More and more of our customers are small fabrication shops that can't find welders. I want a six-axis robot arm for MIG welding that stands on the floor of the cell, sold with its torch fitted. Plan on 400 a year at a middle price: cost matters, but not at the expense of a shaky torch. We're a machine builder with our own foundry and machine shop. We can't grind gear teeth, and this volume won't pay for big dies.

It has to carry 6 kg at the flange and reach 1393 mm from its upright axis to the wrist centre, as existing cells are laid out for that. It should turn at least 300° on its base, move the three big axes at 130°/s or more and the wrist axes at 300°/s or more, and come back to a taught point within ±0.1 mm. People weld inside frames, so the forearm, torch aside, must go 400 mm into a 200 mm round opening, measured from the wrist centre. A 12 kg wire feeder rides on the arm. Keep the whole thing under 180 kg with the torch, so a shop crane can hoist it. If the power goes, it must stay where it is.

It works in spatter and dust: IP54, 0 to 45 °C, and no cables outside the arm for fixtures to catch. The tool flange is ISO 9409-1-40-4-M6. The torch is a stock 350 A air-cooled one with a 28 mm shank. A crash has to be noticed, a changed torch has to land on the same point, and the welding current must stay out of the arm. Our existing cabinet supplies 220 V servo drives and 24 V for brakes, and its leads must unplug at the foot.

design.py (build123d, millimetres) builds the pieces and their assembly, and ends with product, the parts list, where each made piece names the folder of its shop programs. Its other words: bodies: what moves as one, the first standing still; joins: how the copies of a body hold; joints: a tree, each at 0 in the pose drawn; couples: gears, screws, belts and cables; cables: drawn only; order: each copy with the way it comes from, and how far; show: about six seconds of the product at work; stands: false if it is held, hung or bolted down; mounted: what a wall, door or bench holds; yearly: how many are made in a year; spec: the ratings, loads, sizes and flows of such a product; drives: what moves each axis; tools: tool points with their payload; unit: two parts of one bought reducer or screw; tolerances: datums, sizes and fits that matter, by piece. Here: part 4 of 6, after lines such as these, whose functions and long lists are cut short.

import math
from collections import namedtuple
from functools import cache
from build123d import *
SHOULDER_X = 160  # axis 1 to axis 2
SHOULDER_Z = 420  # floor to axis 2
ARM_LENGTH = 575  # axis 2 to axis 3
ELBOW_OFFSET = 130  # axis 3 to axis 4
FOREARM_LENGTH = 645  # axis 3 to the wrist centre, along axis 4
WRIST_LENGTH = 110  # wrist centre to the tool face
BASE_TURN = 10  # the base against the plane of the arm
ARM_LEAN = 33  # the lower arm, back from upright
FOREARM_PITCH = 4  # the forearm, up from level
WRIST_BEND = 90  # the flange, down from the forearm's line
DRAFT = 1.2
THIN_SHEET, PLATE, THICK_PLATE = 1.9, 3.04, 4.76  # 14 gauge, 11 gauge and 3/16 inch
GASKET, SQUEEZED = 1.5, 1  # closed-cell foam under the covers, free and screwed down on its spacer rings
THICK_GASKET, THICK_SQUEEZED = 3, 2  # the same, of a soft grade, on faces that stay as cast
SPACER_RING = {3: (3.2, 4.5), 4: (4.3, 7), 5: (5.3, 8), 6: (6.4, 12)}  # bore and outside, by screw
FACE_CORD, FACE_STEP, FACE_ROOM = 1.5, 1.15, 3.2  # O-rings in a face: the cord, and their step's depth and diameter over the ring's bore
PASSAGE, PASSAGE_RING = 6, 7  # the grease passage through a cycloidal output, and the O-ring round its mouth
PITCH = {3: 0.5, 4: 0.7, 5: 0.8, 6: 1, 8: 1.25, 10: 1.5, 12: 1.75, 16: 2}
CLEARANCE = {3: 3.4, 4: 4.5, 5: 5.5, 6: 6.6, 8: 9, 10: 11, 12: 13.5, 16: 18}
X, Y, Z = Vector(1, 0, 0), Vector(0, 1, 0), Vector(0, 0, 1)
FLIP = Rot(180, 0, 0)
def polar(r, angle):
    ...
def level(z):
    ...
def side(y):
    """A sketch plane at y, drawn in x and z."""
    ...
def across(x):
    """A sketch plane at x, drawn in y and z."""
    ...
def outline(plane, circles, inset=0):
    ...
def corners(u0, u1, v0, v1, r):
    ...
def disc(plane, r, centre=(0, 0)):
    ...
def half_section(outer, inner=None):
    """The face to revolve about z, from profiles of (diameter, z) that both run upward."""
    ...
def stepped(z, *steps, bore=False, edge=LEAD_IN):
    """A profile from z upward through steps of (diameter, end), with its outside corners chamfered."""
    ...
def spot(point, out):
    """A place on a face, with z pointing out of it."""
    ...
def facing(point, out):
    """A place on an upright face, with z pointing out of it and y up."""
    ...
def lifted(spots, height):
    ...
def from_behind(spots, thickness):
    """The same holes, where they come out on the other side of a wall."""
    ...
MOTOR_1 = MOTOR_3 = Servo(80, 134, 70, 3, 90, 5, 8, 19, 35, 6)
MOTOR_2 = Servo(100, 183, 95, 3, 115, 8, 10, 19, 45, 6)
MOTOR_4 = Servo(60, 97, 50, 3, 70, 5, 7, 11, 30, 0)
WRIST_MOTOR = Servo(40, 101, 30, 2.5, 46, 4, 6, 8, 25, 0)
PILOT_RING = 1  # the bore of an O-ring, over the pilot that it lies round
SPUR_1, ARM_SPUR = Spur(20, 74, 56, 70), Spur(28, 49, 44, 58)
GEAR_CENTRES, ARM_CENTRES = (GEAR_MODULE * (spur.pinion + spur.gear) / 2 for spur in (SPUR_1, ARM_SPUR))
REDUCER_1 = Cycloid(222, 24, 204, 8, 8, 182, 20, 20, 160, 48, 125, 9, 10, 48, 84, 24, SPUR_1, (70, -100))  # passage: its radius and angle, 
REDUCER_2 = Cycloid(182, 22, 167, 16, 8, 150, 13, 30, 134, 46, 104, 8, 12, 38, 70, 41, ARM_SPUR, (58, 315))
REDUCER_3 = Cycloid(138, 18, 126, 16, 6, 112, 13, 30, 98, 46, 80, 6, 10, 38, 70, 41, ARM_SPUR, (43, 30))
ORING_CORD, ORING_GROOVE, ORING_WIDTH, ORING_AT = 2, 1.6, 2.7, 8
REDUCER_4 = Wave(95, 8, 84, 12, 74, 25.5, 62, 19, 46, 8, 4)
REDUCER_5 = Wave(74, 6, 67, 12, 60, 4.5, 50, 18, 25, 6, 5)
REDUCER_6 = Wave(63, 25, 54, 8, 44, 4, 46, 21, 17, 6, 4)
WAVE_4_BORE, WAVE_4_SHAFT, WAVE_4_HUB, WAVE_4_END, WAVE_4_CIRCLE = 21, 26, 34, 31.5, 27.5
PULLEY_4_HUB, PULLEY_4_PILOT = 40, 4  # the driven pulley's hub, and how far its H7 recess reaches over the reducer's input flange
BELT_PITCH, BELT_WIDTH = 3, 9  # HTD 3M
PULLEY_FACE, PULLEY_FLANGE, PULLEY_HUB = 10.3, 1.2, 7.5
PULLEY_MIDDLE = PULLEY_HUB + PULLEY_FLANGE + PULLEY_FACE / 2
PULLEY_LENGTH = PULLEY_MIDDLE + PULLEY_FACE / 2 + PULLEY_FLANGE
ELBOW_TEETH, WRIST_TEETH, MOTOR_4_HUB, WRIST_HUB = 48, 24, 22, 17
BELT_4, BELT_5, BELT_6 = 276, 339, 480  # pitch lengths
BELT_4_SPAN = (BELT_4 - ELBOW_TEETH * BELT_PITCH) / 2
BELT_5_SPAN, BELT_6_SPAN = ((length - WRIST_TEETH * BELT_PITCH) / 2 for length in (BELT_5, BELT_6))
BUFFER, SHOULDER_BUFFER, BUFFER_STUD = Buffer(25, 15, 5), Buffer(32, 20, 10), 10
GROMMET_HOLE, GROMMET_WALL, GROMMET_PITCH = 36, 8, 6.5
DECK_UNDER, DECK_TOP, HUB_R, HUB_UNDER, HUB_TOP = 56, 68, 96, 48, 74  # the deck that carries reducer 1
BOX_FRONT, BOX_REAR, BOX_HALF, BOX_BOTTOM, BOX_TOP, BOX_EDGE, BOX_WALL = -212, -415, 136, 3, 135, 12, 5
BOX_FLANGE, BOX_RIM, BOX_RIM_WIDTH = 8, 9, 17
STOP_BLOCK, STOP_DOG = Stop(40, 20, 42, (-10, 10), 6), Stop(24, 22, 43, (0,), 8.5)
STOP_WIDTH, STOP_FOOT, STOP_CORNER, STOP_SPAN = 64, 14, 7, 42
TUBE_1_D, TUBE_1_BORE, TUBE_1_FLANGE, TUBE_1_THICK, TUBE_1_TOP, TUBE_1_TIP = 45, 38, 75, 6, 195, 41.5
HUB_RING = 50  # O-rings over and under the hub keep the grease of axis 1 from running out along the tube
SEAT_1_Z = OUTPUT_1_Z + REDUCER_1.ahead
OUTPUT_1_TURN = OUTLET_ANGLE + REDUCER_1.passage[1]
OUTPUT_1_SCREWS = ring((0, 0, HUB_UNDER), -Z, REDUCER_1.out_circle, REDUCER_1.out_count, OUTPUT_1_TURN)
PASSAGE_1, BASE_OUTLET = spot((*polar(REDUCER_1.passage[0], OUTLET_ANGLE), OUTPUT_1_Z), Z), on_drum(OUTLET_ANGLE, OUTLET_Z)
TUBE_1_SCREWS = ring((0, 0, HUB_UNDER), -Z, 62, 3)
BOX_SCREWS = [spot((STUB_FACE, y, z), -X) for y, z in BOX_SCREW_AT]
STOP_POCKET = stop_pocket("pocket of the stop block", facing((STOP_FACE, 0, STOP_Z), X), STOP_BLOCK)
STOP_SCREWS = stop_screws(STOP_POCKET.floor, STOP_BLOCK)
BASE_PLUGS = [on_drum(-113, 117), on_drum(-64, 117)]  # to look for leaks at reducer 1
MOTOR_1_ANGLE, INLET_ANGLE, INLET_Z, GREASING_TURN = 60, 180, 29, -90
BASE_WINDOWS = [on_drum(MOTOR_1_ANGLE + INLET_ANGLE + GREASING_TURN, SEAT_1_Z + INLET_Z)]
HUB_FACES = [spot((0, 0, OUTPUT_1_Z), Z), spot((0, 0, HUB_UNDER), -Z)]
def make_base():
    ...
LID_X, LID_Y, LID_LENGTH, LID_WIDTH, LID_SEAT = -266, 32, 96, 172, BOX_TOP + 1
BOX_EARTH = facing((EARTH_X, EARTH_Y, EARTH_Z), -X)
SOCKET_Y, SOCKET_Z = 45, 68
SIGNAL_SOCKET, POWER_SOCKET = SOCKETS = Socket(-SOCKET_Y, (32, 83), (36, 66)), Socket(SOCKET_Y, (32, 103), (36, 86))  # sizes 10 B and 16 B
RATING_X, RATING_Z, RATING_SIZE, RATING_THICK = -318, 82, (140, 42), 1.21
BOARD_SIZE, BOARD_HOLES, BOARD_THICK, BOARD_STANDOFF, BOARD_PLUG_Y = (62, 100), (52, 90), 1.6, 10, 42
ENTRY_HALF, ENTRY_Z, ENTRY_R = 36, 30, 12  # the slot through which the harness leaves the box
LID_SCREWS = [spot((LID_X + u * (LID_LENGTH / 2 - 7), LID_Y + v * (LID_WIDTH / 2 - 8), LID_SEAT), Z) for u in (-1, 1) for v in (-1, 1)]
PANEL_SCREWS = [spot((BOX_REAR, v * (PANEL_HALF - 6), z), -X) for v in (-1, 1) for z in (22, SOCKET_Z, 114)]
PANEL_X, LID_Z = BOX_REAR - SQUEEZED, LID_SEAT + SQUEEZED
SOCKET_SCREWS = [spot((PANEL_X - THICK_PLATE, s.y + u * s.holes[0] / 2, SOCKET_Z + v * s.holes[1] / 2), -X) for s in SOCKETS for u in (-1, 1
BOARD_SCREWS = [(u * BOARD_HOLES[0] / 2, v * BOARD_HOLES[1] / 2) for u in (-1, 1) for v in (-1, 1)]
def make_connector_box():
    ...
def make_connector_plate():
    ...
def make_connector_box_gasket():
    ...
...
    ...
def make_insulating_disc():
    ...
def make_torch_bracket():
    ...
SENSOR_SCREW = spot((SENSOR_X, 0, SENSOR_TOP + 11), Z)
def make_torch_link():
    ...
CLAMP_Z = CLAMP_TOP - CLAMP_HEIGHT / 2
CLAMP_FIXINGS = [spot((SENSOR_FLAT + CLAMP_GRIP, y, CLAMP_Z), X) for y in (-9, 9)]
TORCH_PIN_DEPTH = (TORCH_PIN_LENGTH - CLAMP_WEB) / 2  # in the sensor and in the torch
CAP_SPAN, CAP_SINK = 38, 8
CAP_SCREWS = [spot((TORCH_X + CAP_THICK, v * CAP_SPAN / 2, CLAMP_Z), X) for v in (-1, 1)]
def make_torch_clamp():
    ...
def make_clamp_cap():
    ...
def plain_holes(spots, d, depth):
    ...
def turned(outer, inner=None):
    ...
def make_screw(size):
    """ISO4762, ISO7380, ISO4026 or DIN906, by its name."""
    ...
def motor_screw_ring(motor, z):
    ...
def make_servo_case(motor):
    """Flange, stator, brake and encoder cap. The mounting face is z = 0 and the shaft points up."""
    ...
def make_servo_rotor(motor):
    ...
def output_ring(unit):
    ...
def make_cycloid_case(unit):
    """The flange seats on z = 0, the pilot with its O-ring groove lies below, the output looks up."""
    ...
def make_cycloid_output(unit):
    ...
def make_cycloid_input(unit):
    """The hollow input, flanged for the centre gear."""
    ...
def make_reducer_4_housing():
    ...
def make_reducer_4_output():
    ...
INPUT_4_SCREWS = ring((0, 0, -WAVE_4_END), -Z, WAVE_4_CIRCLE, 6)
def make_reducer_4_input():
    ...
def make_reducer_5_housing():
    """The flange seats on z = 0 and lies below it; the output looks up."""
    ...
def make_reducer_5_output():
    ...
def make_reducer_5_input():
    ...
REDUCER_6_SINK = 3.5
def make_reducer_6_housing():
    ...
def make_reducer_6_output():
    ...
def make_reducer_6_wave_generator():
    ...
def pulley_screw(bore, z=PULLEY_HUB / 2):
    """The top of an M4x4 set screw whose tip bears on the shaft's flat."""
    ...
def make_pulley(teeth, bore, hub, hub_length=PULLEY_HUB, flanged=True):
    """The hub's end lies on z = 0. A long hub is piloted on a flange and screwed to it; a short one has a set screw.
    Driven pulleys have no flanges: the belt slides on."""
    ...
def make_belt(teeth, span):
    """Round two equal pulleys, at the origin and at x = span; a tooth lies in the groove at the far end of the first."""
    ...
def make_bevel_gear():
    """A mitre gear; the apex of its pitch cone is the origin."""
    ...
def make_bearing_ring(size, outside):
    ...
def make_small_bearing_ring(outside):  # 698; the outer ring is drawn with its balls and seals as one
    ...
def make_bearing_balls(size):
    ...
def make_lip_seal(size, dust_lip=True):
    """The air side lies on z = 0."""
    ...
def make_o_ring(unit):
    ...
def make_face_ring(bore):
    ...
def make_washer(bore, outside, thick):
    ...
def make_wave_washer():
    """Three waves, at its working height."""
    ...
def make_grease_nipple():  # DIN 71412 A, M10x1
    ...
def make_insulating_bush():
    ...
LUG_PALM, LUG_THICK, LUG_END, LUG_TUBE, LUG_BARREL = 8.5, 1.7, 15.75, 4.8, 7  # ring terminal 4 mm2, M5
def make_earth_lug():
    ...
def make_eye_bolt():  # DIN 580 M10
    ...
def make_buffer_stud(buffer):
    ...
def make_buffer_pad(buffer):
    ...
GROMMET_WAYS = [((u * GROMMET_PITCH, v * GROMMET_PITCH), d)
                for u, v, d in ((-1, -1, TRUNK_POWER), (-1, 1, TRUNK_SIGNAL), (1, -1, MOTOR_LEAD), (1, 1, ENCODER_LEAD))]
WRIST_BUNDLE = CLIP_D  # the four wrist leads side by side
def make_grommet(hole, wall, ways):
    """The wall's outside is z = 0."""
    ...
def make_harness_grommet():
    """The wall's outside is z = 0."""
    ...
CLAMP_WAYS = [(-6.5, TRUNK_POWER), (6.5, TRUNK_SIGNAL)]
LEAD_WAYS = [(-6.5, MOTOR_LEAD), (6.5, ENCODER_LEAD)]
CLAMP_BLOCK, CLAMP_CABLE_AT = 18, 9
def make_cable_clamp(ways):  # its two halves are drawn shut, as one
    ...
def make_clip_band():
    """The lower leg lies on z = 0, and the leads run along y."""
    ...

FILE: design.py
def make_clip_liner():
    with BuildPart() as liner:
        with BuildSketch(Plane.YZ) as channel:  # it grips the band's edges
            with Locations((0, CLIP_LINER / 2)):
                Rectangle(CLIP_WIDTH + 2.4, 2 * CLIP_BAND + CLIP_LINER)
            with Locations((0, CLIP_BAND / 2)):
                Rectangle(CLIP_WIDTH + 0.1, CLIP_BAND + 0.1, mode=Mode.SUBTRACT)
            with Locations((0, -0.5)):
                Rectangle(CLIP_WIDTH - 4, 1.2, mode=Mode.SUBTRACT)
        extrude(amount=5.9)
        revolve(channel.sketch, Axis((0, 0, CLIP_CENTRE), Y), 289)
        split(bisect_by=Plane.XY)
    return liner.part


SOCKET_FOOT, SOCKET_BEHIND = 4, 14
SOCKET_GASKET, SOCKET_SQUEEZED = 1, 0.8


def socket_flange(size):
    return outline(Plane.XY, corners(-21.7, 21.7, -size.holes[1] / 2 - 5, size.holes[1] / 2 + 5, 4))


def make_heavy_socket(size):
    """Bulkhead housing with its insert, lever and protective lid; its flange rests on z = 0."""
    half, (wide, long) = size.holes[1] / 2 - 5, (v / 2 - 1 for v in size.cutout)
    with BuildPart() as socket:
        extrude(socket_flange(size), SOCKET_FOOT, dir=Z)
        extrude(outline(Plane.XY, corners(-21.5, 21.5, -half, half, 6)), 29, dir=Z)
        fillet(socket.faces().sort_by(Axis.Z)[-1].edges(), 5)
        extrude(outline(Plane.XY, corners(-wide, wide, -long, long, 3)), SOCKET_BEHIND, dir=-Z)
        for u in (-1, 1):
            extrude(outline(across(u * 21.5), [(0, 12, 5), (half - 10.5, 23, 4)]), 2, dir=X * u)
        add(plain_holes([spot((u * size.holes[0] / 2, v * size.holes[1] / 2, SOCKET_FOOT), Z) for u in (-1, 1) for v in (-1, 1)], CLEARANCE[4],
                        SOCKET_FOOT), mode=Mode.SUBTRACT)
    return socket.part


def make_socket_gasket(size):
    with BuildPart() as seal:
        with BuildSketch(level(-(SOCKET_GASKET + SOCKET_SQUEEZED) / 2)):
            add(socket_flange(size))
            RectangleRounded(*size.cutout, 3, mode=Mode.SUBTRACT)
            with GridLocations(*size.holes, 2, 2):
                Circle(CLEARANCE[4] / 2, mode=Mode.SUBTRACT)
        extrude(amount=SOCKET_GASKET)
    return seal.part


JUNCTION_SIZE, JUNCTION_PITCH, JUNCTION_PLUG = (64, 45, 30), (15.5, 11), (13, 9)  # six poles at 4.2 pitch to a plug
JUNCTION_THREADS = [spot((0, w, 0), -Z) for w in (-13, 13)]


def make_junction_block():
    """Sixteen keyed 6-pole sockets. The two upper rows take the tails of the trunks; each is linked to the socket of a motor or an encoder two rows below."""
    (wide, high, deep), (long, thick) = JUNCTION_SIZE, JUNCTION_PLUG
    with BuildPart() as block:
        extrude(outline(Plane.XY, corners(-wide / 2, wide / 2, -high / 2, high / 2, 3)), deep, dir=Z)
        with BuildSketch(level(deep)), GridLocations(*JUNCTION_PITCH, 4, 4):
            Polygon((0, 0), (long, 0), (long, thick - 2), (long - 2, thick), (0, thick), align=Align.CENTER)
        extrude(amount=-1.5, mode=Mode.SUBTRACT)
        add(plain_holes(JUNCTION_THREADS, 4, 9), mode=Mode.SUBTRACT)
    return block.part


def make_vent_plug():
    with BuildPart() as vent:
        revolve(half_section([(VENT_D, -6), (VENT_D, 0), (24, 0), (24, 4), (19, 7)]), Axis.Z)
    return vent.part


STANDOFF_THREAD = 4


def make_standoff():  # blind, so that the lid stays tight; its clinch head lies within the sheet and is left off
    floor = BOARD_STANDOFF - STANDOFF_THREAD
    return turned([(STANDOFF_HOLE, 0), (STANDOFF_HOLE, BOARD_STANDOFF)], [(0, 0), (0, floor), (3, floor), (3, BOARD_STANDOFF)])


DOWEL_LENGTH = 12


def make_dowel(d, length):
    return turned(stepped(0, (d, length), edge=d / 10))


SPRING_PIN_WALL, SPRING_PIN_CHAMFER, SPRING_PIN_SLOT = 0.6, 0.6, 0.36


def make_spring_pin(length):  # ISO 8752, as it sits in its hole
    with BuildPart() as pin:
        with Locations((0, 0, -length / 2)):
            Cylinder(SPRING_PIN / 2, length)
            chamfer(pin.edges().filter_by(GeomType.CIRCLE), SPRING_PIN_CHAMFER, 0.5 * SPRING_PIN_WALL)
            Cylinder(SPRING_PIN / 2 - SPRING_PIN_WALL, length, mode=Mode.SUBTRACT)
        with Locations((0, -SPRING_PIN / 2, -length / 2)):
            Box(SPRING_PIN_SLOT, SPRING_PIN, length, mode=Mode.SUBTRACT)
    return pin.part


SENSOR_THREADS = [spot((SENSOR_FLAT - SENSOR_X, s.position.Y, CLAMP_Z), X) for s in CLAMP_FIXINGS]
SENSOR_THREAD = 16


def make_sensor_body():
    with BuildPart() as body:
        middle = (SENSOR_BOOT + SENSOR_BOTTOM) / 2
        d = 2 * SENSOR_R
        revolve(half_section([(d - 4, SENSOR_BOTTOM), (d, SENSOR_BOTTOM + 2), (d, middle - 1.5), (d - 3, middle - 1.5), (d - 3, middle + 1.5),
                              (d, middle + 1.5), (d, SENSOR_BOOT - 6),
                              (d - 10, SENSOR_BOOT), (11, SENSOR_BOOT), (11, SENSOR_TOP)]), Axis.Z)
        split(bisect_by=across(SENSOR_FLAT - SENSOR_X), keep=Keep.BOTTOM)
        long, wide, thick = SENSOR_HEAD
        extrude(outline(level(SENSOR_TOP), corners(-long / 2, long / 2, -wide / 2, wide / 2, 2)), thick, dir=-Z)
        for z in (middle - 9, middle + 7):  # slots in the side
            extrude(outline(side(2 - SENSOR_R), [(-1, z - 3, 2), (-1, z + 3, 2)]), 3, dir=-Y, mode=Mode.SUBTRACT)
        add(plain_holes(SENSOR_THREADS, 5, 10) + plain_holes([spot((0, 0, SENSOR_TOP), Z)], 6, SENSOR_THREAD), mode=Mode.SUBTRACT)
        add(plain_holes([spot((s.position.X - SENSOR_X, 0, SENSOR_TOP), Z) for s in SENSOR_PINS], SPRING_PIN, thick), mode=Mode.SUBTRACT)
        add(plain_holes([spot((SENSOR_FLAT - SENSOR_X, 0, CLAMP_Z), X)], TORCH_PIN, TORCH_PIN_DEPTH + 0.5), mode=Mode.SUBTRACT)
    return body.part


def make_sensor_boot():
    top = SENSOR_TOP - SENSOR_HEAD[2] - 0.5
    return turned([(36, SENSOR_BOOT), (32, SENSOR_BOOT + 4), (20, SENSOR_BOOT + 11), (14, top)], [(10.4, SENSOR_BOOT), (10.4, top)])


TORCH_NECK, TORCH_BEND_AT, TORCH_BEND_R, TORCH_BEND, NOZZLE_LENGTH, NOZZLE_D, NOZZLE_START = 18, -203, 105, 34, 70, 13, 9
_bend = polar(TORCH_BEND_R, -TORCH_BEND)
NOZZLE = spot((_bend[0] - TORCH_BEND_R, 0, TORCH_BEND_AT + _bend[1]), (_bend[1], 0, -_bend[0]))


def make_torch_neck():
    with BuildPart() as torch:
        revolve(half_section([(TORCH_NECK, TORCH_BEND_AT), (22, -194), (33, -183), (33, -174), (TORCH_SHANK, -166), (TORCH_SHANK, CLAMP_TOP)],
                             [(0, TORCH_BEND_AT), (0, -150), (12, -150), (12, CLAMP_TOP)]), Axis.Z)
        revolve(disc(level(TORCH_BEND_AT), TORCH_NECK / 2), Axis((-TORCH_BEND_R, 0, TORCH_BEND_AT), Y), TORCH_BEND)
        extrude(disc(Plane(NOZZLE), TORCH_NECK / 2), NOZZLE_START)
        add(plain_holes([spot((-TORCH_SHANK / 2, 0, CLAMP_Z), -X)], TORCH_PIN, TORCH_PIN_DEPTH + 0.5), mode=Mode.SUBTRACT)
    return torch.part


def make_gas_nozzle():
    end = NOZZLE_START + NOZZLE_LENGTH
    return turned([(NOZZLE_D + 2, NOZZLE_START), (NOZZLE_D + 2, end - 30), (NOZZLE_D - 1, end)],
                  [(0, NOZZLE_START), (0, end - 1), (3, end - 1), (5, end - 22), (NOZZLE_D - 3, end - 22), (NOZZLE_D - 3, end)])


# ================================================================ where the pieces sit
ON_GASKET, IN_STEP = Pos(0, 0, -(GASKET + SQUEEZED) / 2), Pos(0, 0, -FACE_STEP / 2)
ON_CAST_FACE = Pos(0, 0, (THICK_SQUEEZED - THICK_GASKET) / 2)
BASE_AT = Rot(0, 0, BASE_TURN)
TABLE_AT = Location()
CASE_AT = Pos(0, 0, SEAT_1_Z) * Rot(0, 0, MOTOR_1_ANGLE)
ARM_AT = Pos(SHOULDER_X, 0, SHOULDER_Z) * Rot(0, -ARM_LEAN, 0)
ELBOW_AT = ARM_AT * Pos(0, 0, ARM_LENGTH) * Rot(0, ARM_LEAN - FOREARM_PITCH, 0)
NECK_AT = ELBOW_AT * facing(AXIS_4, X)
FORK_AT = ELBOW_AT * Pos(FOREARM_LENGTH, 0, ELBOW_OFFSET)
WRIST_AT = FORK_AT * Rot(0, WRIST_BEND - 90, 0)
TRUNNION_AT, NOSE_AT = WRIST_AT * spot((0, 0, 0), -Y), WRIST_AT * FLIP

PANEL_AT = BASE_AT * facing((PANEL_X, 0, 0), -X)
LID_AT = BASE_AT * Pos(LID_X, LID_Y, LID_Z)
STANDOFFS_AT = [LID_AT * Pos(u, v, THIN_SHEET) * FLIP for u, v in BOARD_SCREWS]
BOARD_AT = LID_AT * Pos(0, 0, THIN_SHEET - BOARD_STANDOFF) * FLIP
RATING_AT = BASE_AT * Pos(RATING_X, -BOX_HALF, BOX_BOTTOM) * Rot(-DRAFT, 0, 0) * facing((0, 0, RATING_Z - BOX_BOTTOM), -Y)
SOCKETS_AT = [PANEL_AT * Pos(-s.y, SOCKET_Z, THICK_PLATE + SOCKET_SQUEEZED) for s in SOCKETS]

REDUCER_1_AT = CASE_AT * FLIP
MOTOR_1_AT = CASE_AT * Pos(GEAR_CENTRES, 0, CASE_HEIGHT) * FLIP
GEAR_AT = CASE_AT * Pos(0, 0, GEAR_Z - SEAT_1_Z)
PINION_AT = CASE_AT * Pos(GEAR_CENTRES, 0, PINION_Z - SEAT_1_Z) * Rot(0, 0, 180 / SPUR_1.pinion)
ARM_DRIVES = [(TABLE_AT, DRIVE_2), (ELBOW_AT, DRIVE_3)]
REDUCER_2_AT, REDUCER_3_AT = (link * drive_plane(drive, SEAT_Y).location for link, drive in ARM_DRIVES)
ARM_GEARS_AT = [link * motor_side(drive, SEAT_Y + drive.reducer.stand) for link, drive in ARM_DRIVES]
ARM_PINIONS_AT = [place * Pos(ARM_CENTRES, 0, PINION_Z - GEAR_Z) * Rot(0, 0, 180 / ARM_SPUR.pinion) for place in ARM_GEARS_AT]
MOTOR_FACES_AT = [link * drive_plane(drive, MOTOR_SEAT_Y, ARM_CENTRES).location for link, drive in ARM_DRIVES]
MOTOR_2_AT, MOTOR_3_AT = MOTOR_FACES_AT[0] * Rot(0, 0, 90), MOTOR_FACES_AT[1]
ARM_ROTORS_AT = [place * Rot(0, 0, -180 / ARM_SPUR.pinion) for place in MOTOR_FACES_AT]
TUBE_SEALS_AT = [link * drive_plane(drive, MOTOR_SEAT_Y - 1).location for link, drive in ARM_DRIVES]
OUTPUTS_AT = [ARM_AT * spot((0, SEAT_Y, z), -Y) for z in (0, ARM_LENGTH)]
TUBES_AT = [ARM_AT * spot((0, HUB_FLOOR, z), Y) for z in (0, ARM_LENGTH)]
CLAMPS_AT = [ARM_AT * spot((x, CLAMP_Y, z), -Y) for x, z in CLAMP_AT]
ELBOW_GROMMET_AT = spot((ELBOW_GROMMET[0], ELBOW_FAR, ELBOW_GROMMET[1]), Y) * Rot(0, 0, 180)
GROMMETS_AT = [spot((*TABLE_GROMMET, TABLE_TOP), Z), ELBOW_AT * ELBOW_GROMMET_AT]
BUFFERS_AT = [*(DOG_POCKET.floor * s for s in BUFFERS_1), *(ELBOW_AT * s for s in BUFFERS_3)]
EARTHS_AT = [BASE_AT * BOX_EARTH, TABLE_AT * TABLE_EARTH, ARM_AT * ARM_EARTH]

MOTOR_4_FRAME = ELBOW_AT * facing((MOTOR_4_FACE, *MOTOR_4_AT), X)
ROTOR_4_AT, INPUT_4_AT = MOTOR_4_FRAME * Rot(0, 0, MOTOR_4_ANGLE), NECK_AT * Rot(0, 0, MOTOR_4_ANGLE)
MOTOR_4_PULLEY_AT = ROTOR_4_AT * Pos(0, 0, BELT_4_X - MOTOR_4_FACE - PULLEY_MIDDLE)
INPUT_4_PULLEY_AT = INPUT_4_AT * Pos(0, 0, -WAVE_4_END) * FLIP
LONG_HUB = ELBOW_FRONT - WAVE_4_END - BELT_4_X - PULLEY_FLANGE - PULLEY_FACE / 2
REAR_PLATE_FRAME = ELBOW_AT * facing((ELBOW_BACK - SQUEEZED, *REAR_PLATE_AT), -X)
JUNCTION_AT = ELBOW_AT * facing((ELBOW_BACK - SQUEEZED, JUNCTION_Y, REAR_PLATE_AT[1]), X)

WRIST_MOTORS_AT = [FORK_AT * spot((x, v * FORK_PLATE_Y, 0), Y * v) for x, v in WRIST_MOTORS]
WRIST_ROTORS_AT = [place * Rot(0, 0, length / 2 % BELT_PITCH / BELT_PITCH * 360 / WRIST_TEETH) for place, length in zip(WRIST_MOTORS_AT, (BELT_5, BELT_6))]
WRIST_PULLEYS_AT = [*(place * Pos(0, 0, MOTOR_PULLEY_Y - FORK_PLATE_Y) for place in WRIST_ROTORS_AT),
                    *(FORK_AT * spot((0, v * DRIVEN_PULLEY_END, 0), Y * -v) for _, v in WRIST_MOTORS)]
WRIST_BELTS_AT = [FORK_AT * spot((0, v * WRIST_BELT_Y, 0), Y) * Rot(0, 0, 180) for _, v in WRIST_MOTORS]
WRIST_GROMMET_AT = FORK_AT * spot((FORK_BACK + FORK_WALL, 0, 0), X)
FORK_COVERS_AT = [FORK_AT * spot((0, v * (FORK_RIM + SQUEEZED), 0), Y * v) for v in (-1, 1)]
REDUCER_5_AT = FORK_AT * spot((0, SEAT_5_Y, 0), -Y)
REDUCER_6_AT = NOSE_AT * Pos(0, 0, -WRIST_FACE)
BEVELS_AT = [TRUNNION_AT, NOSE_AT * Rot(0, 0, 180 / BEVEL_TEETH)]
SMALL_BEARINGS_AT = [place * Pos(0, 0, z) for place, end in ((TRUNNION_AT, TRUNNION_BEARING_END), (NOSE_AT, CARTRIDGE_END))
                     for z in (BEVEL_BACK, end - SMALL_BEARING[2])]
NECK_BEARING_FRAME, CHEEK_BEARING_FRAME = NECK_AT * Pos(0, 0, NECK_BEARING_AT), TRUNNION_AT * Pos(0, 0, CHEEK_BEARING_Y)
SPRING_PINS_AT = [WRIST_AT * s * Pos(0, 0, length / 2) for spots, length in ((LINK_PINS, LINK_PIN_LENGTH), (SENSOR_PINS, SENSOR_PIN_LENGTH)) for s in spots]
SENSOR_AT, TORCH_AT = WRIST_AT * Pos(SENSOR_X, 0, 0), WRIST_AT * Pos(TORCH_X, 0, 0)


def seated(frame, spots, grip=0):
    return [frame * s for s in lifted(spots, grip)]


EARTHED = ("base", "turntable", "lower arm")

# every washer: bore, outside and thickness; then the screws that it goes with, its body and its places
WASHER_SIZES = {**{f"Spacer ring M{d}": (*size, SQUEEZED) for d, size in SPACER_RING.items()},
                "Thick spacer ring M4": (*SPACER_RING[4], THICK_SQUEEZED),
                "Washer M10": (10.5, 20, 2), "Washer M12": (13, 24, 2.5), "Sealing washer": (4.5, 7, 1), "Large washer M4": (4.3, 12, 1),
                "Toothed washer M5": (5.3, 10, 0.6), "Toothed washer M6": (6.4, 11, 0.7)}  # the teeth are left off
WASHERS = {
    "connector box": ("Spacer ring M6", "base", seated(BASE_AT, BOX_SCREWS)),
    "connector plate": ("Spacer ring M5", "base", seated(BASE_AT, PANEL_SCREWS)),
    "battery lid": ("Spacer ring M4", "base", seated(BASE_AT, LID_SCREWS)),
    **{use: ("Thick spacer ring M4", "turntable", seated(TABLE_AT, spots)) for use, spots in (
        ("tail plate", TAIL_SCREWS), ("rear cover", LIP_SCREWS + SLOPE_SCREWS), ("side cover", SIDE_SCREWS), ("hood", HOOD_SCREWS))},
    "reducer 2 output": ("Washer M12", "lower arm", seated(ARM_AT, OUTPUT_2_SCREWS)),
    "reducer 3 output": ("Washer M10", "lower arm", seated(ARM_AT, OUTPUT_3_SCREWS)),
    "arm cover": ("Spacer ring M5", "lower arm", seated(ARM_AT, COVER_SCREWS)),
    "junction block": ("Sealing washer", "elbow", seated(JUNCTION_AT, JUNCTION_THREADS, PLATE)),
    "rear plate": ("Spacer ring M4", "elbow", seated(ELBOW_AT, REAR_SCREWS)),
    "elbow cover": ("Spacer ring M4", "elbow", seated(ELBOW_AT, ELBOW_SCREWS)),
    "forearm covers": ("Spacer ring M3", "forearm", seated(FORK_AT, FORK_COVER_SCREWS)),
    "box screws": ("Toothed washer M6", "base", seated(BASE_AT, BOX_SCREWS, SQUEEZED + BOX_FLANGE)),  # they bond the box to the base
    **{f"{body} earth": ("Toothed washer M5", body, [place]) for body, place in zip(EARTHED, EARTHS_AT)},
    "wave generator 6": ("Large washer M4", "wave generator 6", [BEVELS_AT[1] * Pos(0, 0, WAVE_6_AT + WAVE_6_GRIP)]),
}


def on_washers(use):
    name, _, places = WASHERS[use]
    return lifted(places, WASHER_SIZES[name][2])


EARTH_LUGS_AT = [on_washers(f"{body} earth")[0] for body in EARTHED]
PINIONS_AT, GEARS_AT = [PINION_AT, *ARM_PINIONS_AT], [GEAR_AT, *ARM_GEARS_AT]

# every screw: its use, its size, the body that it moves with, and its places; cap screws are of class 12.9
SCREWS = {
    "reducer 1 output": ("ISO4762 M10x40", "base", seated(BASE_AT, OUTPUT_1_SCREWS)),
    "axis 1 tube": ("ISO4762 M5x16", "base", seated(BASE_AT, TUBE_1_SCREWS, TUBE_1_THICK)),
    "connector box": ("ISO4762 M6x20", "base", on_washers("box screws")),
    "connector plate": ("ISO7380 M5x12", "base", seated(BASE_AT, PANEL_SCREWS, SQUEEZED + THICK_PLATE)),
    "sockets": ("ISO4762 M4x10", "base", seated(BASE_AT, SOCKET_SCREWS, SOCKET_SQUEEZED + SOCKET_FOOT)),
    **{f"{body} earth": ("ISO4762 M5x16", body, lifted([place], LUG_THICK)) for body, place in zip(EARTHED, EARTH_LUGS_AT)},
    "battery lid": ("ISO7380 M4x10", "base", seated(BASE_AT, LID_SCREWS, SQUEEZED + THIN_SHEET)),
    "battery board": ("ISO4762 M3x5", "base", [place * Pos(0, 0, BOARD_STANDOFF + BOARD_THICK) for place in STANDOFFS_AT]),
    "stop block": ("ISO4762 M8x20", "base", seated(BASE_AT, STOP_SCREWS, STOP_FOOT - STOP_BLOCK.sink)),
    "base plugs": ("DIN906 M10x8", "base", seated(BASE_AT, BASE_PLUGS)),

    "base windows": ("DIN906 M20x10", "base", seated(BASE_AT, BASE_WINDOWS)),
    "base outlet": ("DIN906 M14x10", "base", seated(BASE_AT, [BASE_OUTLET])),
    "reducer 1": ("ISO4762 M8x40", "turntable", seated(CASE_AT, REDUCER_1_SCREWS, REDUCER_1.thick)),
    "gear case": ("ISO4762 M10x35", "turntable", seated(CASE_AT, CASE_SCREWS)),
    **{f"centre gear {k}": ("ISO4762 M5x20", f"centre gear {k}", seated(place, gear_holes(spur).spots, -GEAR_SINK))
       for k, place, spur in zip((1, 2, 3), GEARS_AT, (SPUR_1, ARM_SPUR, ARM_SPUR))},
    **{f"pinion {k}": ("ISO4026 M5x6", f"rotor {k}", seated(place, [PINION_SET_SCREW], 6 - (PINION_HUB - MOTOR_1.shaft) / 2))
       for k, place in zip((1, 2, 3), PINIONS_AT)},
    "motor 1": ("ISO4762 M5x16", "turntable", seated(CASE_AT, MOTOR_1_SCREWS, MOTOR_1.flange)),
    "stop dog": ("ISO4762 M8x20", "turntable", seated(TABLE_AT, DOG_SCREWS, STOP_FOOT - STOP_DOG.sink)),
    "tail plate": ("ISO7380 M4x10", "turntable", lifted(on_washers("tail plate"), THIN_SHEET)),
    "rear cover": ("ISO7380 M4x12", "turntable", lifted(on_washers("rear cover"), PLATE)),
    "side cover": ("ISO7380 M4x10", "turntable", lifted(on_washers("side cover"), THIN_SHEET)),
    "hood": ("ISO7380 M4x12", "turntable", lifted(on_washers("hood"), HOOD_FOOT)),
    "lead clamp": ("ISO4762 M5x30", "turntable", seated(TABLE_AT, LEAD_CLAMP_SCREWS, CLAMP_BLOCK)),
    "reducer 2": ("ISO4762 M8x35", "turntable", seated(TABLE_AT, REDUCER_2_SCREWS, REDUCER_2.thick)),
    "motor 2": ("ISO4762 M8x20", "turntable", seated(TABLE_AT, MOTOR_2_SCREWS, MOTOR_2.flange)),
    "shoulder plugs": ("DIN906 M10x8", "turntable", TABLE_PLUGS),
    "reducer 2 output": ("ISO4762 M12x40", "lower arm", on_washers("reducer 2 output")),
    "reducer 3 output": ("ISO4762 M10x35", "lower arm", on_washers("reducer 3 output")),
    "cable tubes": ("ISO4762 M4x12", "lower arm", seated(ARM_AT, TUBE_SCREWS, TUBE_THICK)),
    "arm plugs": ("DIN906 M10x8", "lower arm", seated(ARM_AT, ARM_FIXTURE + ARM_OUTLETS)),
    "cable clamps": ("ISO4762 M5x30", "lower arm", seated(ARM_AT, CLAMP_SCREWS, CLAMP_BLOCK)),
    "arm cover": ("ISO4762 M5x30", "lower arm", seated(ARM_AT, COVER_SCREWS, SQUEEZED + COVER_DEPTH - COVER_SINK)),
    "reducer 3": ("ISO4762 M6x30", "elbow", seated(ELBOW_AT, REDUCER_3_SCREWS, REDUCER_3.thick)),
    "motor 3": ("ISO4762 M5x20", "elbow", seated(ELBOW_AT, MOTOR_3_SCREWS, MOTOR_3.flange)),
    "elbow plugs": ("DIN906 M10x8", "elbow", seated(ELBOW_AT, ELBOW_PLUGS)),
    "reducer 4": ("ISO4762 M3x16", "elbow", seated(ELBOW_AT, REDUCER_4_SCREWS, REDUCER_4.thick)),
    "neck ring": ("ISO4762 M4x40", "elbow", seated(ELBOW_AT, RING_SCREWS, RING_GRIP)),
    "motor 4": ("ISO4762 M5x10", "elbow", seated(MOTOR_4_FRAME, motor_screw_ring(MOTOR_4, PLATE))),
    "motor bracket": ("ISO4762 M5x12", "elbow", seated(ELBOW_AT, BRACKET_SCREWS, PLATE)),
    "cable clip": ("ISO4762 M5x12", "elbow", seated(ELBOW_AT, [CLIP_SCREW], CLIP_LEGS)),
    "motor 4 pulley": ("ISO4026 M4x4", "rotor 4", [MOTOR_4_PULLEY_AT * pulley_screw(MOTOR_4.shaft)]),
    "input 4 pulley": ("ISO4762 M3x40", "wave generator 4", seated(INPUT_4_AT, INPUT_4_SCREWS, LONG_HUB + PULLEY_LENGTH - PULLEY_HUB)),
    "junction block": ("ISO7380 M4x12", "elbow", on_washers("junction block")),
    "rear plate": ("ISO7380 M4x10", "elbow", seated(ELBOW_AT, REAR_SCREWS, SQUEEZED + PLATE)),
    "elbow cover": ("ISO4762 M4x16", "elbow", seated(ELBOW_AT, ELBOW_SCREWS, SQUEEZED + ELBOW_COVER_DEPTH - ELBOW_COVER_SINK)),
    "neck": ("ISO4762 M4x20", "forearm", seated(NECK_AT, output_ring(REDUCER_4), NECK_FLOOR)),
    "fork": ("ISO4762 M6x20", "forearm", seated(FORK_AT, from_behind(NECK_SCREWS, FORK_WALL))),
    "fork plugs": ("DIN906 M14x10", "forearm", seated(FORK_AT, FORK_PLUGS)),
    **{f"motor {k}": ("ISO4762 M4x8", "forearm", seated(place, motor_screw_ring(WRIST_MOTOR, PLATE))) for k, place in zip((5, 6), WRIST_MOTORS_AT)},
    **{f"motor plate {k}": ("ISO4762 M4x10", "forearm", seated(FORK_AT, spots, PLATE)) for k, spots in ((5, PLATE_SCREWS[:4]), (6, PLATE_SCREWS[4:]))},
    **{f"{body} pulley": ("ISO4026 M4x4", body, [place * pulley_screw(SHAFT_D)])
       for body, place in zip(("rotor 5", "rotor 6", "wave generator 5", "bevel shaft"), WRIST_PULLEYS_AT)},
    "reducer 5": ("ISO4762 M3x12", "forearm", seated(FORK_AT, REDUCER_5_SCREWS, REDUCER_5.thick)),
    "forearm covers": ("ISO4762 M3x10", "forearm", seated(FORK_AT, FORK_COVER_SCREWS, SQUEEZED + FORK_COVER_RIM)),
    "reducer 5 output": ("ISO4762 M5x16", "wrist", seated(WRIST_AT, from_behind(OUTPUT_5_SCREWS, WRIST_RECESS - WRIST_WALL_Y))),
    "trunnion": ("ISO4762 M3x30", "wrist", seated(WRIST_AT, TRUNNION_SCREWS, TRUNNION_END - TRUNNION_SINK - WRIST_RECESS)),
    "wrist ports": ("ISO4026 M5x6", "wrist", seated(WRIST_AT, GEAR_PORTS + NOSE_PORTS)),
    "cartridge": ("ISO4762 M3x12", "wrist", seated(WRIST_AT, CARTRIDGE_SCREWS, CARTRIDGE_END - CARTRIDGE_SEAT)),
    **{f"{body} gear": ("ISO4026 M4x4", body, [place * pulley_screw(SHAFT_D, BEVEL_SCREW_AT)])
       for body, place in zip(("bevel shaft", "wave generator 6"), BEVELS_AT)},
    "wave generator 6": ("ISO4762 M4x10", "wave generator 6", on_washers("wave generator 6")),
    "reducer 6": ("ISO4762 M3x30", "wrist", seated(WRIST_AT, REDUCER_6_SCREWS, REDUCER_6.thick - REDUCER_6_SINK)),
    "tool flange": ("ISO4762 M4x12", "flange", seated(NOSE_AT, OUTPUT_6_SCREWS)),
    "torch bracket": ("ISO4762 M6x16", "flange", seated(WRIST_AT, MOUNT_SCREWS, BUSH_THICK)),
    "torch link": ("ISO4762 M6x20", "flange", seated(WRIST_AT, PIVOT_SCREWS)),
    "sensor": ("ISO4762 M6x25", "flange", seated(WRIST_AT, [SENSOR_SCREW])),
    "torch clamp": ("ISO4762 M5x12", "flange", seated(WRIST_AT, CLAMP_FIXINGS)),
    "clamp cap": ("ISO4762 M5x25", "flange", seated(WRIST_AT, CAP_SCREWS, -CAP_SINK)),
}


def screws(size):
    return [place * make_screw(size) for kind, _, places in SCREWS.values() if kind == size for place in places]


def washers(name):
    return [place * make_washer(*WASHER_SIZES[name]) for kind, _, places in WASHERS.values() if kind == name for place in places]


if __name__ == "__main__":
    assembly = Compound(children=[
        BASE_AT * make_base(),  # Base-1
        BASE_AT * facing((BOX_FRONT, 0, 0), -X) * ON_GASKET * make_connector_box_gasket(),  # Connector box gasket-1
        BASE_AT * make_connector_box(),  # Connector box-1
        BASE_AT * facing((BOX_FRONT, 0, ENTRY_Z), X) * make_harness_grommet(),  # Harness grommet-1
        PANEL_AT * ON_GASKET * make_connector_plate_gasket(),  # Connector plate gasket-1
        PANEL_AT * make_connector_plate(),  # Connector plate-1
        SOCKETS_AT[0] * make_socket_gasket(SIGNAL_SOCKET),  # Socket gasket-1
        SOCKETS_AT[0] * make_heavy_socket(SIGNAL_SOCKET),  # Heavy socket-1
        SOCKETS_AT[1] * make_socket_gasket(POWER_SOCKET),  # Power socket gasket-1
        SOCKETS_AT[1] * make_heavy_socket(POWER_SOCKET),  # Power socket-1
        BASE_AT * Pos(0, 0, LID_Z) * ON_GASKET * make_battery_lid_gasket(),  # Battery lid gasket-1
        LID_AT * make_battery_lid(),  # Battery lid-1
        *[place * make_standoff() for place in STANDOFFS_AT],  # Standoff
        BOARD_AT * make_battery_board(),  # Battery board-1
        *[place * make_earth_lug() for place in EARTH_LUGS_AT],  # Earth lug
        RATING_AT * make_rating_plate(),  # Rating plate-1
        BASE_AT * STOP_POCKET.floor * make_stop_block(),  # Stop block-1
        BASE_AT * Pos(0, 0, HUB_UNDER) * make_axis_1_cable_tube(),  # Axis 1 cable tube-1
        *[BASE_AT * place * IN_STEP * make_face_ring(HUB_RING) for place in HUB_FACES],  # Hub O-ring
        *[place * IN_STEP * make_face_ring(PASSAGE_RING) for place in (BASE_AT * PASSAGE_1, *seated(ARM_AT, ARM_PASSAGES))],  # Passage O-ring
        BASE_AT * Pos(0, 0, SEAT_1_Z) * Rot(0, 0, OUTPUT_1_TURN) * FLIP * make_cycloid_output(REDUCER_1),  # Reducer 1 output-1
        REDUCER_1_AT * make_cycloid_case(REDUCER_1),  # Reducer 1 case-1
        REDUCER_1_AT * make_cycloid_input(REDUCER_1),  # Reducer 1 input-1
        REDUCER_1_AT * Pos(0, 0, -ORING_AT) * make_o_ring(REDUCER_1),  # Reducer 1 O-ring-1
        CASE_AT * make_gear_case(),  # Gear case-1
        CASE_AT * CASE_INLET * make_grease_nipple(),  # Grease nipple-1
        CASE_AT * Pos(0, 0, CASE_HEIGHT + CASE_SPIGOT_H) * FLIP * make_lip_seal(SEAL_1),  # Axis 1 seal-1
        GEAR_AT * make_centre_gear(SPUR_1),  # Centre gear-1
        PINION_AT * make_pinion(SPUR_1),  # Pinion-1
        MOTOR_1_AT * FLIP * IN_STEP * make_face_ring(MOTOR_1.pilot + PILOT_RING),  # Motor 1 O-ring-1
        MOTOR_1_AT * make_servo_case(MOTOR_1),  # Motor 1 stator-1
        MOTOR_1_AT * Rot(0, 0, -180 / SPUR_1.pinion) * make_servo_rotor(MOTOR_1),  # Motor 1 rotor-1
        TABLE_AT * make_turntable(),  # Turntable-1
        DOG_POCKET.floor * make_stop_dog(),  # Stop dog-1
        facing((TAIL_X, 0, 0), -X) * ON_CAST_FACE * make_tail_plate_gasket(),  # Tail plate gasket-1
        facing((TAIL_X - THICK_SQUEEZED, 0, TAIL_Z), -X) * make_tail_plate(),  # Tail plate-1
        SLOPE.location * ON_CAST_FACE * make_rear_cover_gasket(),  # Rear cover gasket-1
        REAR_COVER_AT * make_rear_cover(),  # Rear cover-1
        Pos(*FLANK_CENTRE) * make_side_cover_gasket(),  # Side cover gasket-1
        Pos(*FLANK_CENTRE) * make_side_cover(),  # Side cover-1
        Pos(0, 0, TABLE_TOP) * ON_CAST_FACE * make_motor_hood_gasket(),  # Motor hood gasket-1
        Pos(0, 0, TABLE_TOP + THICK_SQUEEZED) * make_motor_hood(),  # Motor hood-1
        LEAD_CLAMP_AT * make_cable_clamp(LEAD_WAYS),  # Lead clamp-1
        *[place * make_eye_bolt() for place in (*EYES, ELBOW_AT * ELBOW_EYE * Rot(0, 0, 90))],  # Eye bolt
        *[place * make_buffer_stud(BUFFER) for place in BUFFERS_AT],  # Buffer stud
        *[place * make_buffer_pad(BUFFER) for place in BUFFERS_AT[:2]],  # Base buffer
        *[place * make_buffer_pad(BUFFER) for place in BUFFERS_AT[2:]],  # Elbow buffer
        *[place * make_buffer_stud(SHOULDER_BUFFER) for place in BUFFERS_2],  # Shoulder buffer stud
        *[place * make_buffer_pad(SHOULDER_BUFFER) for place in BUFFERS_2],  # Shoulder buffer
        *[place * make_centre_gear(ARM_SPUR) for place in ARM_GEARS_AT],  # Arm centre gear
        *[place * make_pinion(ARM_SPUR) for place in ARM_PINIONS_AT],  # Arm pinion
        *[place * make_lip_seal(TUBE_SEAL) for place in TUBE_SEALS_AT],  # Tube seal
        *[place * make_grommet(GROMMET_HOLE, GROMMET_WALL, GROMMET_WAYS) for place in GROMMETS_AT],  # Grommet
        MOTOR_2_AT * FLIP * IN_STEP * make_face_ring(MOTOR_2.pilot + PILOT_RING),  # Motor 2 O-ring-1
        MOTOR_2_AT * make_servo_case(MOTOR_2),  # Motor 2 stator-1
        ARM_ROTORS_AT[0] * make_servo_rotor(MOTOR_2),  # Motor 2 rotor-1
        REDUCER_2_AT * Rot(0, 0, -DRIVE_2.angle) * make_cycloid_case(REDUCER_2),  # Reducer 2 case-1
        REDUCER_2_AT * make_cycloid_input(REDUCER_2),  # Reducer 2 input-1
        REDUCER_2_AT * Pos(0, 0, -ORING_AT) * make_o_ring(REDUCER_2),  # Reducer 2 O-ring-1
        OUTPUTS_AT[0] * make_cycloid_output(REDUCER_2),  # Reducer 2 output-1
        ARM_AT * make_lower_arm(),  # Lower arm-1
        ARM_AT * facing((0, ARM_RIM - SQUEEZED, 0), -Y) * ON_GASKET * make_arm_cover_gasket(),  # Arm cover gasket-1
        ARM_AT * Pos(0, -SQUEEZED, 0) * make_arm_cover(),  # Arm cover-1
        *[place * make_cable_tube() for place in TUBES_AT],  # Cable tube
        *[ARM_AT * place * IN_STEP * make_face_ring(TUBE_RING) for place in TUBE_FACES],  # Tube O-ring
        *[place * make_cable_clamp(CLAMP_WAYS) for place in CLAMPS_AT],  # Cable clamp
        OUTPUTS_AT[1] * make_cycloid_output(REDUCER_3),  # Reducer 3 output-1
        REDUCER_3_AT * make_cycloid_case(REDUCER_3),  # Reducer 3 case-1
        REDUCER_3_AT * make_cycloid_input(REDUCER_3),  # Reducer 3 input-1
        REDUCER_3_AT * Pos(0, 0, -ORING_AT) * make_o_ring(REDUCER_3),  # Reducer 3 O-ring-1
        MOTOR_3_AT * FLIP * IN_STEP * make_face_ring(MOTOR_3.pilot + PILOT_RING),  # Motor 3 O-ring-1
        MOTOR_3_AT * make_servo_case(MOTOR_3),  # Motor 3 stator-1
        ARM_ROTORS_AT[1] * make_servo_rotor(MOTOR_3),  # Motor 3 rotor-1
        ELBOW_AT * make_elbow_housing(),  # Elbow housing-1
        ELBOW_AT * facing((0, ELBOW_RIM - SQUEEZED, 0), -Y) * ON_GASKET * make_elbow_cover_gasket(),  # Elbow cover gasket-1
        ELBOW_AT * Pos(0, -SQUEEZED, 0) * make_elbow_cover(),  # Elbow cover-1
        REAR_PLATE_FRAME * ON_GASKET * make_elbow_rear_gasket(),  # Elbow rear gasket-1
        REAR_PLATE_FRAME * make_elbow_rear_plate(),  # Elbow rear plate-1
        JUNCTION_AT * make_junction_block(),  # Junction block-1
        ELBOW_AT * CLIP_SEAT * make_clip_band(),  # P-clip band-1
        ELBOW_AT * CLIP_SEAT * make_clip_liner(),  # P-clip liner-1
        REAR_PLATE_FRAME * REAR_PLATE_HOLES[0].spots[0] * make_vent_plug(),  # Vent plug-1
        MOTOR_4_FRAME * make_motor_4_bracket(),  # Motor 4 bracket-1
        MOTOR_4_FRAME * make_servo_case(MOTOR_4),  # Motor 4 stator-1
        ROTOR_4_AT * make_servo_rotor(MOTOR_4),  # Motor 4 rotor-1
        MOTOR_4_PULLEY_AT * make_pulley(ELBOW_TEETH, MOTOR_4.shaft, MOTOR_4_HUB),  # Motor 4 pulley-1
        INPUT_4_PULLEY_AT * make_pulley(ELBOW_TEETH, WAVE_4_BORE, PULLEY_4_HUB, LONG_HUB, flanged=False),  # Reducer 4 pulley-1

        INPUT_4_AT * Pos(0, 0, BELT_4_X - ELBOW_FRONT) * make_belt(ELBOW_TEETH, BELT_4_SPAN),  # Axis 4 belt-1
        NECK_AT * make_reducer_4_housing(),  # Reducer 4 case-1
        INPUT_4_AT * make_reducer_4_input(),  # Reducer 4 input-1
        NECK_AT * make_reducer_4_output(),  # Reducer 4 output-1
        NECK_AT * make_neck_ring(),  # Neck ring-1
        NECK_BEARING_FRAME * make_bearing_ring(NECK_BEARING, True),  # Neck bearing outer ring-1
        NECK_BEARING_FRAME * make_bearing_balls(NECK_BEARING),  # Neck bearing balls-1
        NECK_BEARING_FRAME * make_bearing_ring(NECK_BEARING, False),  # Neck bearing inner ring-1
        NECK_AT * Pos(0, 0, RING_LENGTH - 1) * FLIP * make_lip_seal(NECK_SEAL),  # Neck seal-1
        NECK_AT * make_neck(),  # Neck-1
        NECK_AT * make_seal_sleeve(),  # Seal sleeve-1
        NECK_AT * Pos(FORK_PIN_Y, 0, NECK_END - FORK_PIN_LENGTH / 2) * make_dowel(FORK_PIN, FORK_PIN_LENGTH),  # Fork dowel-1
        NECK_AT * make_axis_4_cable_tube(),  # Axis 4 cable tube-1
        FORK_AT * make_fork(),  # Fork-1
        WRIST_GROMMET_AT * make_grommet(FORK_ENTRY, FORK_SPIGOT + FORK_WALL, [((0, 0), WRIST_BUNDLE)]),  # Wrist grommet-1
        *[place * ON_GASKET * make_forearm_cover_gasket() for place in FORK_COVERS_AT],  # Forearm cover gasket
        *[place * make_forearm_cover() for place in FORK_COVERS_AT],  # Forearm cover
        *[place * make_wrist_motor_plate() for place in WRIST_MOTORS_AT],  # Wrist motor plate
        *[place * make_servo_case(WRIST_MOTOR) for place in WRIST_MOTORS_AT],  # Wrist motor stator
        *[place * make_servo_rotor(WRIST_MOTOR) for place in WRIST_ROTORS_AT],  # Wrist motor rotor
        *[place * make_pulley(WRIST_TEETH, SHAFT_D, WRIST_HUB) for place in WRIST_PULLEYS_AT[:2]],  # Wrist pulley
        *[place * make_pulley(WRIST_TEETH, SHAFT_D, WRIST_HUB, flanged=False) for place in WRIST_PULLEYS_AT[2:]],  # Plain wrist pulley
        WRIST_BELTS_AT[0] * make_belt(WRIST_TEETH, BELT_5_SPAN),  # Axis 5 belt-1
        WRIST_BELTS_AT[1] * make_belt(WRIST_TEETH, BELT_6_SPAN),  # Axis 6 belt-1
        REDUCER_5_AT * make_reducer_5_housing(),  # Reducer 5 case-1
        REDUCER_5_AT * make_reducer_5_input(),  # Reducer 5 input-1
        REDUCER_5_AT * make_reducer_5_output(),  # Reducer 5 output-1
        CHEEK_BEARING_FRAME * make_bearing_ring(CHEEK_BEARING, True),  # Cheek bearing outer ring-1
        CHEEK_BEARING_FRAME * make_bearing_balls(CHEEK_BEARING),  # Cheek bearing balls-1
        CHEEK_BEARING_FRAME * make_bearing_ring(CHEEK_BEARING, False),  # Cheek bearing inner ring-1
        TRUNNION_AT * Pos(0, 0, CHEEK_FLOOR - CHEEK_SEAL[2] - 0.5) * make_lip_seal(CHEEK_SEAL),  # Cheek seal-1
        WRIST_AT * make_wrist_body(),  # Wrist body-1
        TRUNNION_AT * make_trunnion(),  # Trunnion-1
        NOSE_AT * make_bearing_cartridge(),  # Bearing cartridge-1
        TRUNNION_AT * Pos(0, 0, WRIST_RECESS) * make_trunnion_shim(),  # Trunnion shim-1
        NOSE_AT * Pos(0, 0, CARTRIDGE_SEAT) * make_cartridge_shim(),  # Cartridge shim-1
        TRUNNION_AT * make_bearing_spacer(TRUNNION_BEARING_END),  # Short bearing spacer-1
        NOSE_AT * make_bearing_spacer(CARTRIDGE_END),  # Long bearing spacer-1
        *[place * Pos(0, 0, -WAVE_WASHER_HIGH) * make_wave_washer() for place in SMALL_BEARINGS_AT[1::2]],  # Wave washer
        TRUNNION_AT * Pos(0, 0, SHAFT_SEAL_AT + SHAFT_SEAL[2]) * FLIP * make_lip_seal(SHAFT_SEAL, dust_lip=False),  # Bevel shaft seal-1
        TRUNNION_AT * Pos(0, 0, sum(NOSE_GROOVE) / 2) * make_face_ring(NOSE_RING),  # Trunnion O-ring-1
        WRIST_AT * OUTPUT_5_FACE * IN_STEP * make_face_ring(OUTPUT_5_RING),  # Reducer 5 O-ring-1
        WRIST_AT * NOSE_FACE * IN_STEP * make_face_ring(REDUCER_6.body + PILOT_RING),  # Reducer 6 O-ring-1
        *[place * make_small_bearing_ring(True) for place in SMALL_BEARINGS_AT],  # Shaft bearing outer ring
        *[place * make_small_bearing_ring(False) for place in SMALL_BEARINGS_AT],  # Shaft bearing inner ring
        BEVELS_AT[0] * make_bevel_shaft(),  # Bevel shaft-1
        BEVELS_AT[1] * make_axis_6_shaft(),  # Axis 6 shaft-1
        *[place * make_bevel_gear() for place in BEVELS_AT],  # Bevel gear
        REDUCER_6_AT * make_reducer_6_housing(),  # Reducer 6 case-1
        BEVELS_AT[1] * Pos(0, 0, -WRIST_FACE) * make_reducer_6_wave_generator(),  # Reducer 6 input-1
        REDUCER_6_AT * make_reducer_6_output(),  # Reducer 6 output-1
        NOSE_AT * make_tool_flange(),  # Tool flange-1
        NOSE_AT * Pos(FLANGE_CIRCLE / 2, 0, WRIST_LENGTH - FLANGE_PIN_DEPTH) * make_dowel(FLANGE_PIN, DOWEL_LENGTH),  # Dowel-1
        WRIST_AT * Pos(0, 0, MOUNT_TOP - SPIGOT_SEAT) * make_insulating_spigot(),  # Insulating spigot-1
        WRIST_AT * Pos(0, 0, MOUNT_TOP) * make_insulating_disc(),  # Insulating disc-1
        WRIST_AT * make_torch_bracket(),  # Torch bracket-1
        *[WRIST_AT * place * make_insulating_bush() for place in MOUNT_SCREWS],  # Insulating bush
        WRIST_AT * make_torch_link(),  # Torch link-1
        *[place * make_spring_pin(LINK_PIN_LENGTH) for place in SPRING_PINS_AT[:2]],  # Link pin
        *[place * make_spring_pin(SENSOR_PIN_LENGTH) for place in SPRING_PINS_AT[2:]],  # Sensor pin
        WRIST_AT * spot((SENSOR_FLAT - TORCH_PIN_DEPTH, 0, CLAMP_Z), X) * make_dowel(TORCH_PIN, TORCH_PIN_LENGTH),  # Torch dowel-1
        SENSOR_AT * make_sensor_body(),  # Collision sensor-1
        SENSOR_AT * make_sensor_boot(),  # Sensor boot-1
        WRIST_AT * make_torch_clamp(),  # Torch clamp-1
        WRIST_AT * make_clamp_cap(),  # Clamp cap-1
        TORCH_AT * make_torch_neck(),  # Torch neck-1
        TORCH_AT * NOZZLE * make_gas_nozzle(),  # Gas nozzle-1
        *washers("Spacer ring M3"),  # Spacer ring M3
        *washers("Spacer ring M4"),  # Spacer ring M4
        *washers("Spacer ring M5"),  # Spacer ring M5
        *washers("Spacer ring M6"),  # Spacer ring M6
        *washers("Thick spacer ring M4"),  # Thick spacer ring M4
        *washers("Washer M10"),  # Washer M10
        *washers("Washer M12"),  # Washer M12
        *washers("Sealing washer"),  # Sealing washer
        *washers("Large washer M4"),  # Large washer M4
        *washers("Toothed washer M5"),  # Toothed washer M5
        *washers("Toothed washer M6"),  # Toothed washer M6
        *screws("ISO4762 M3x5"),  # Cap screw M3x5 with thread lock
        *screws("ISO4762 M3x10"),  # Cap screw M3x10 with thread lock
        *screws("ISO4762 M3x12"),  # Cap screw M3x12
        *screws("ISO4762 M3x16"),  # Cap screw M3x16
        *screws("ISO4762 M3x30"),  # Cap screw M3x30
        *screws("ISO4762 M3x40"),  # Cap screw M3x40 with thread lock
        *screws("ISO4762 M4x8"),  # Cap screw M4x8 with thread lock
        *screws("ISO4762 M4x10"),  # Cap screw M4x10 with thread lock
        *screws("ISO4762 M4x12"),  # Cap screw M4x12
        *screws("ISO4762 M4x16"),  # Cap screw M4x16
        *screws("ISO4762 M4x20"),  # Cap screw M4x20
        *screws("ISO4762 M4x40"),  # Cap screw M4x40
        *screws("ISO4762 M5x10"),  # Cap screw M5x10 with thread lock
        *screws("ISO4762 M5x12"),  # Cap screw M5x12 with thread lock
        *screws("ISO4762 M5x16"),  # Cap screw M5x16
        *screws("ISO4762 M5x20"),  # Cap screw M5x20 with thread lock
        *screws("ISO4762 M5x25"),  # Cap screw M5x25
        *screws("ISO4762 M5x30"),  # Cap screw M5x30 with thread lock
        *screws("ISO4762 M6x16"),  # Cap screw M6x16 with thread lock
        *screws("ISO4762 M6x20"),  # Cap screw M6x20
        *screws("ISO4762 M6x25"),  # Cap screw M6x25 with thread lock
        *screws("ISO4762 M6x30"),  # Cap screw M6x30
        *screws("ISO4762 M8x20"),  # Cap screw M8x20
        *screws("ISO4762 M8x35"),  # Cap screw M8x35
        *screws("ISO4762 M8x40"),  # Cap screw M8x40
        *screws("ISO4762 M10x35"),  # Cap screw M10x35
        *screws("ISO4762 M10x40"),  # Cap screw M10x40
        *screws("ISO4762 M12x40"),  # Cap screw M12x40
        *screws("ISO7380 M4x10"),  # Button screw M4x10 with thread lock
        *screws("ISO7380 M4x12"),  # Button screw M4x12
        *screws("ISO7380 M5x12"),  # Button screw M5x12 with thread lock
        *screws("ISO4026 M4x4"),  # Set screw M4x4 with thread lock
        *screws("ISO4026 M5x6"),  # Set screw M5x6 with thread lock
        *screws("DIN906 M10x8"),  # Screw plug
        *screws("DIN906 M14x10"),  # Screw plug M14
        *screws("DIN906 M20x10"),  # Screw plug M20
    ])


# ================================================================ the product
def point(frame, *at):
    return [round(v, 3) for v in (frame * Pos(*at)).position]


def way(frame, direction):
    return [round(v, 6) for v in (frame * Pos(direction)).position - frame.position]


# Screws that are short, that spin or whose thread must seal come with a locking patch; those of the hood do not, as it would crack the ABS.
LOCKED = {*(f"ISO4762 {size}" for size in ("M3x5", "M3x10", "M3x40", "M4x8", "M4x10", "M5x10", "M5x12", "M5x20", "M5x30", "M6x16", "M6x25")),
          "ISO7380 M4x10", "ISO7380 M5x12", "ISO4026 M4x4", "ISO4026 M5x6"}


def screw_name(size):
    standard, thread = size.split()
    kind = {"ISO4762": "Cap screw", "ISO7380": "Button screw", "ISO4026": "Set screw"}.get(standard)
    return f"{kind} {thread}{' with thread lock' * (size in LOCKED)}" if kind else "Screw plug" if thread.startswith("M10") else f"Screw plug {thread[:3]}"


def numbers(table, use):
    size, _, places = table[use]
    before = sum(len(others) for kind, _, others in list(table.values())[:list(table).index(use)] if kind == size)
    return range(before + 1, before + len(places) + 1)


def screw_copies(use):
    return [f"{screw_name(SCREWS[use][0])}-{k}" for k in numbers(SCREWS, use)]


def washer_copies(use):
    return [f"{WASHERS[use][0]}-{k}" for k in numbers(WASHERS, use)]


def copies(*names):
    """A name without a number is its piece's first copy."""
    return [name if name.startswith("@") or name.rpartition("-")[2].isdigit() else name + "-1" for name in names]


def threads(spots, d, depth, pitch=None, male=False):
    return [{"male": male, "d": d, "pitch": pitch or PITCH[d], "from": point(s, 0, 0, 0), "to": point(s, 0, 0, -depth)} for s in spots]


def bore(at, d, position=None, size="H7"):
    return {"at": point(at, 0, 0, 0), "d": d, "size": size, "ra": 1.6, **({"position": position} if position else {})}


def bores(seats, *held, position=0.05):
    """The fits among the seats; those named in held are also held in position."""
    return [bore(seat.at * Pos(0, 0, -seat.depth / 2), seat.d, position * (seat.name in held)) for seat in seats if seat.fit]


def journal(d, z, band, ra=0.4):
    return {"at": [0, 0, z], "d": round(d, 3), "size": [-band, band], "ra": ra}


def shoulder(*at):
    return {"at": [round(v, 3) for v in at], "place": 0.05}


def drawing(features, *datums):
    return {"general": "ISO 2768-mK", **({"datums": [list(at) for at in datums]} if datums else {}), "features": features}


def drive_drawing(drive, seats):
    """The motor's pilot is held to the reducer's, and so is the way for the tube, from which the motor's side is set up."""
    face, unit = spot((drive.centre[0], SEAT_Y, drive.centre[1]), -Y), drive.reducer
    return drawing([*bores(seats, "pilot of the motor", "seat of the seal"), bore(motor_side(drive, ROOF_Y + 5), TUBE_WAY, 0.04)],
                   point(face, unit.circle / 2, 0, 0), point(face, unit.body / 2, 0, -5))


def housing_features(end):
    """The two bearing seats of a wrist shaft, with their shoulders."""
    (seat, inner), (way, outer), _ = bearing_bores(end)
    return [*(bore(Pos(0, 0, z), seat, 0.03) for z in (inner - 3, outer + 3)), *(shoulder((seat + way) / 4, 0, z) for z in (inner, outer))]


def made(name, material, finish):
    return {name: {"folder": name.lower().replace(" ", "_"), "material": material, "finish": finish}}


def bought(name, what, material, finish, grams, tapped_holes=None, **more):
    return {name: {"bought": what, "material": material, "finish": finish, "grams": grams, **({"threads": tapped_holes} if tapped_holes else {}), **more}}


def face_ring(name, bore):
    return {name + " O-ring": {"bought": f"ORING {bore}x{FACE_CORD}"}}


def spacer_ring(name, grams):
    what = "spacer ring {} x {} x {}, stainless steel".format(*WASHER_SIZES[name])
    return bought(name, what, "stainless steel 304", "stainless steel", grams)
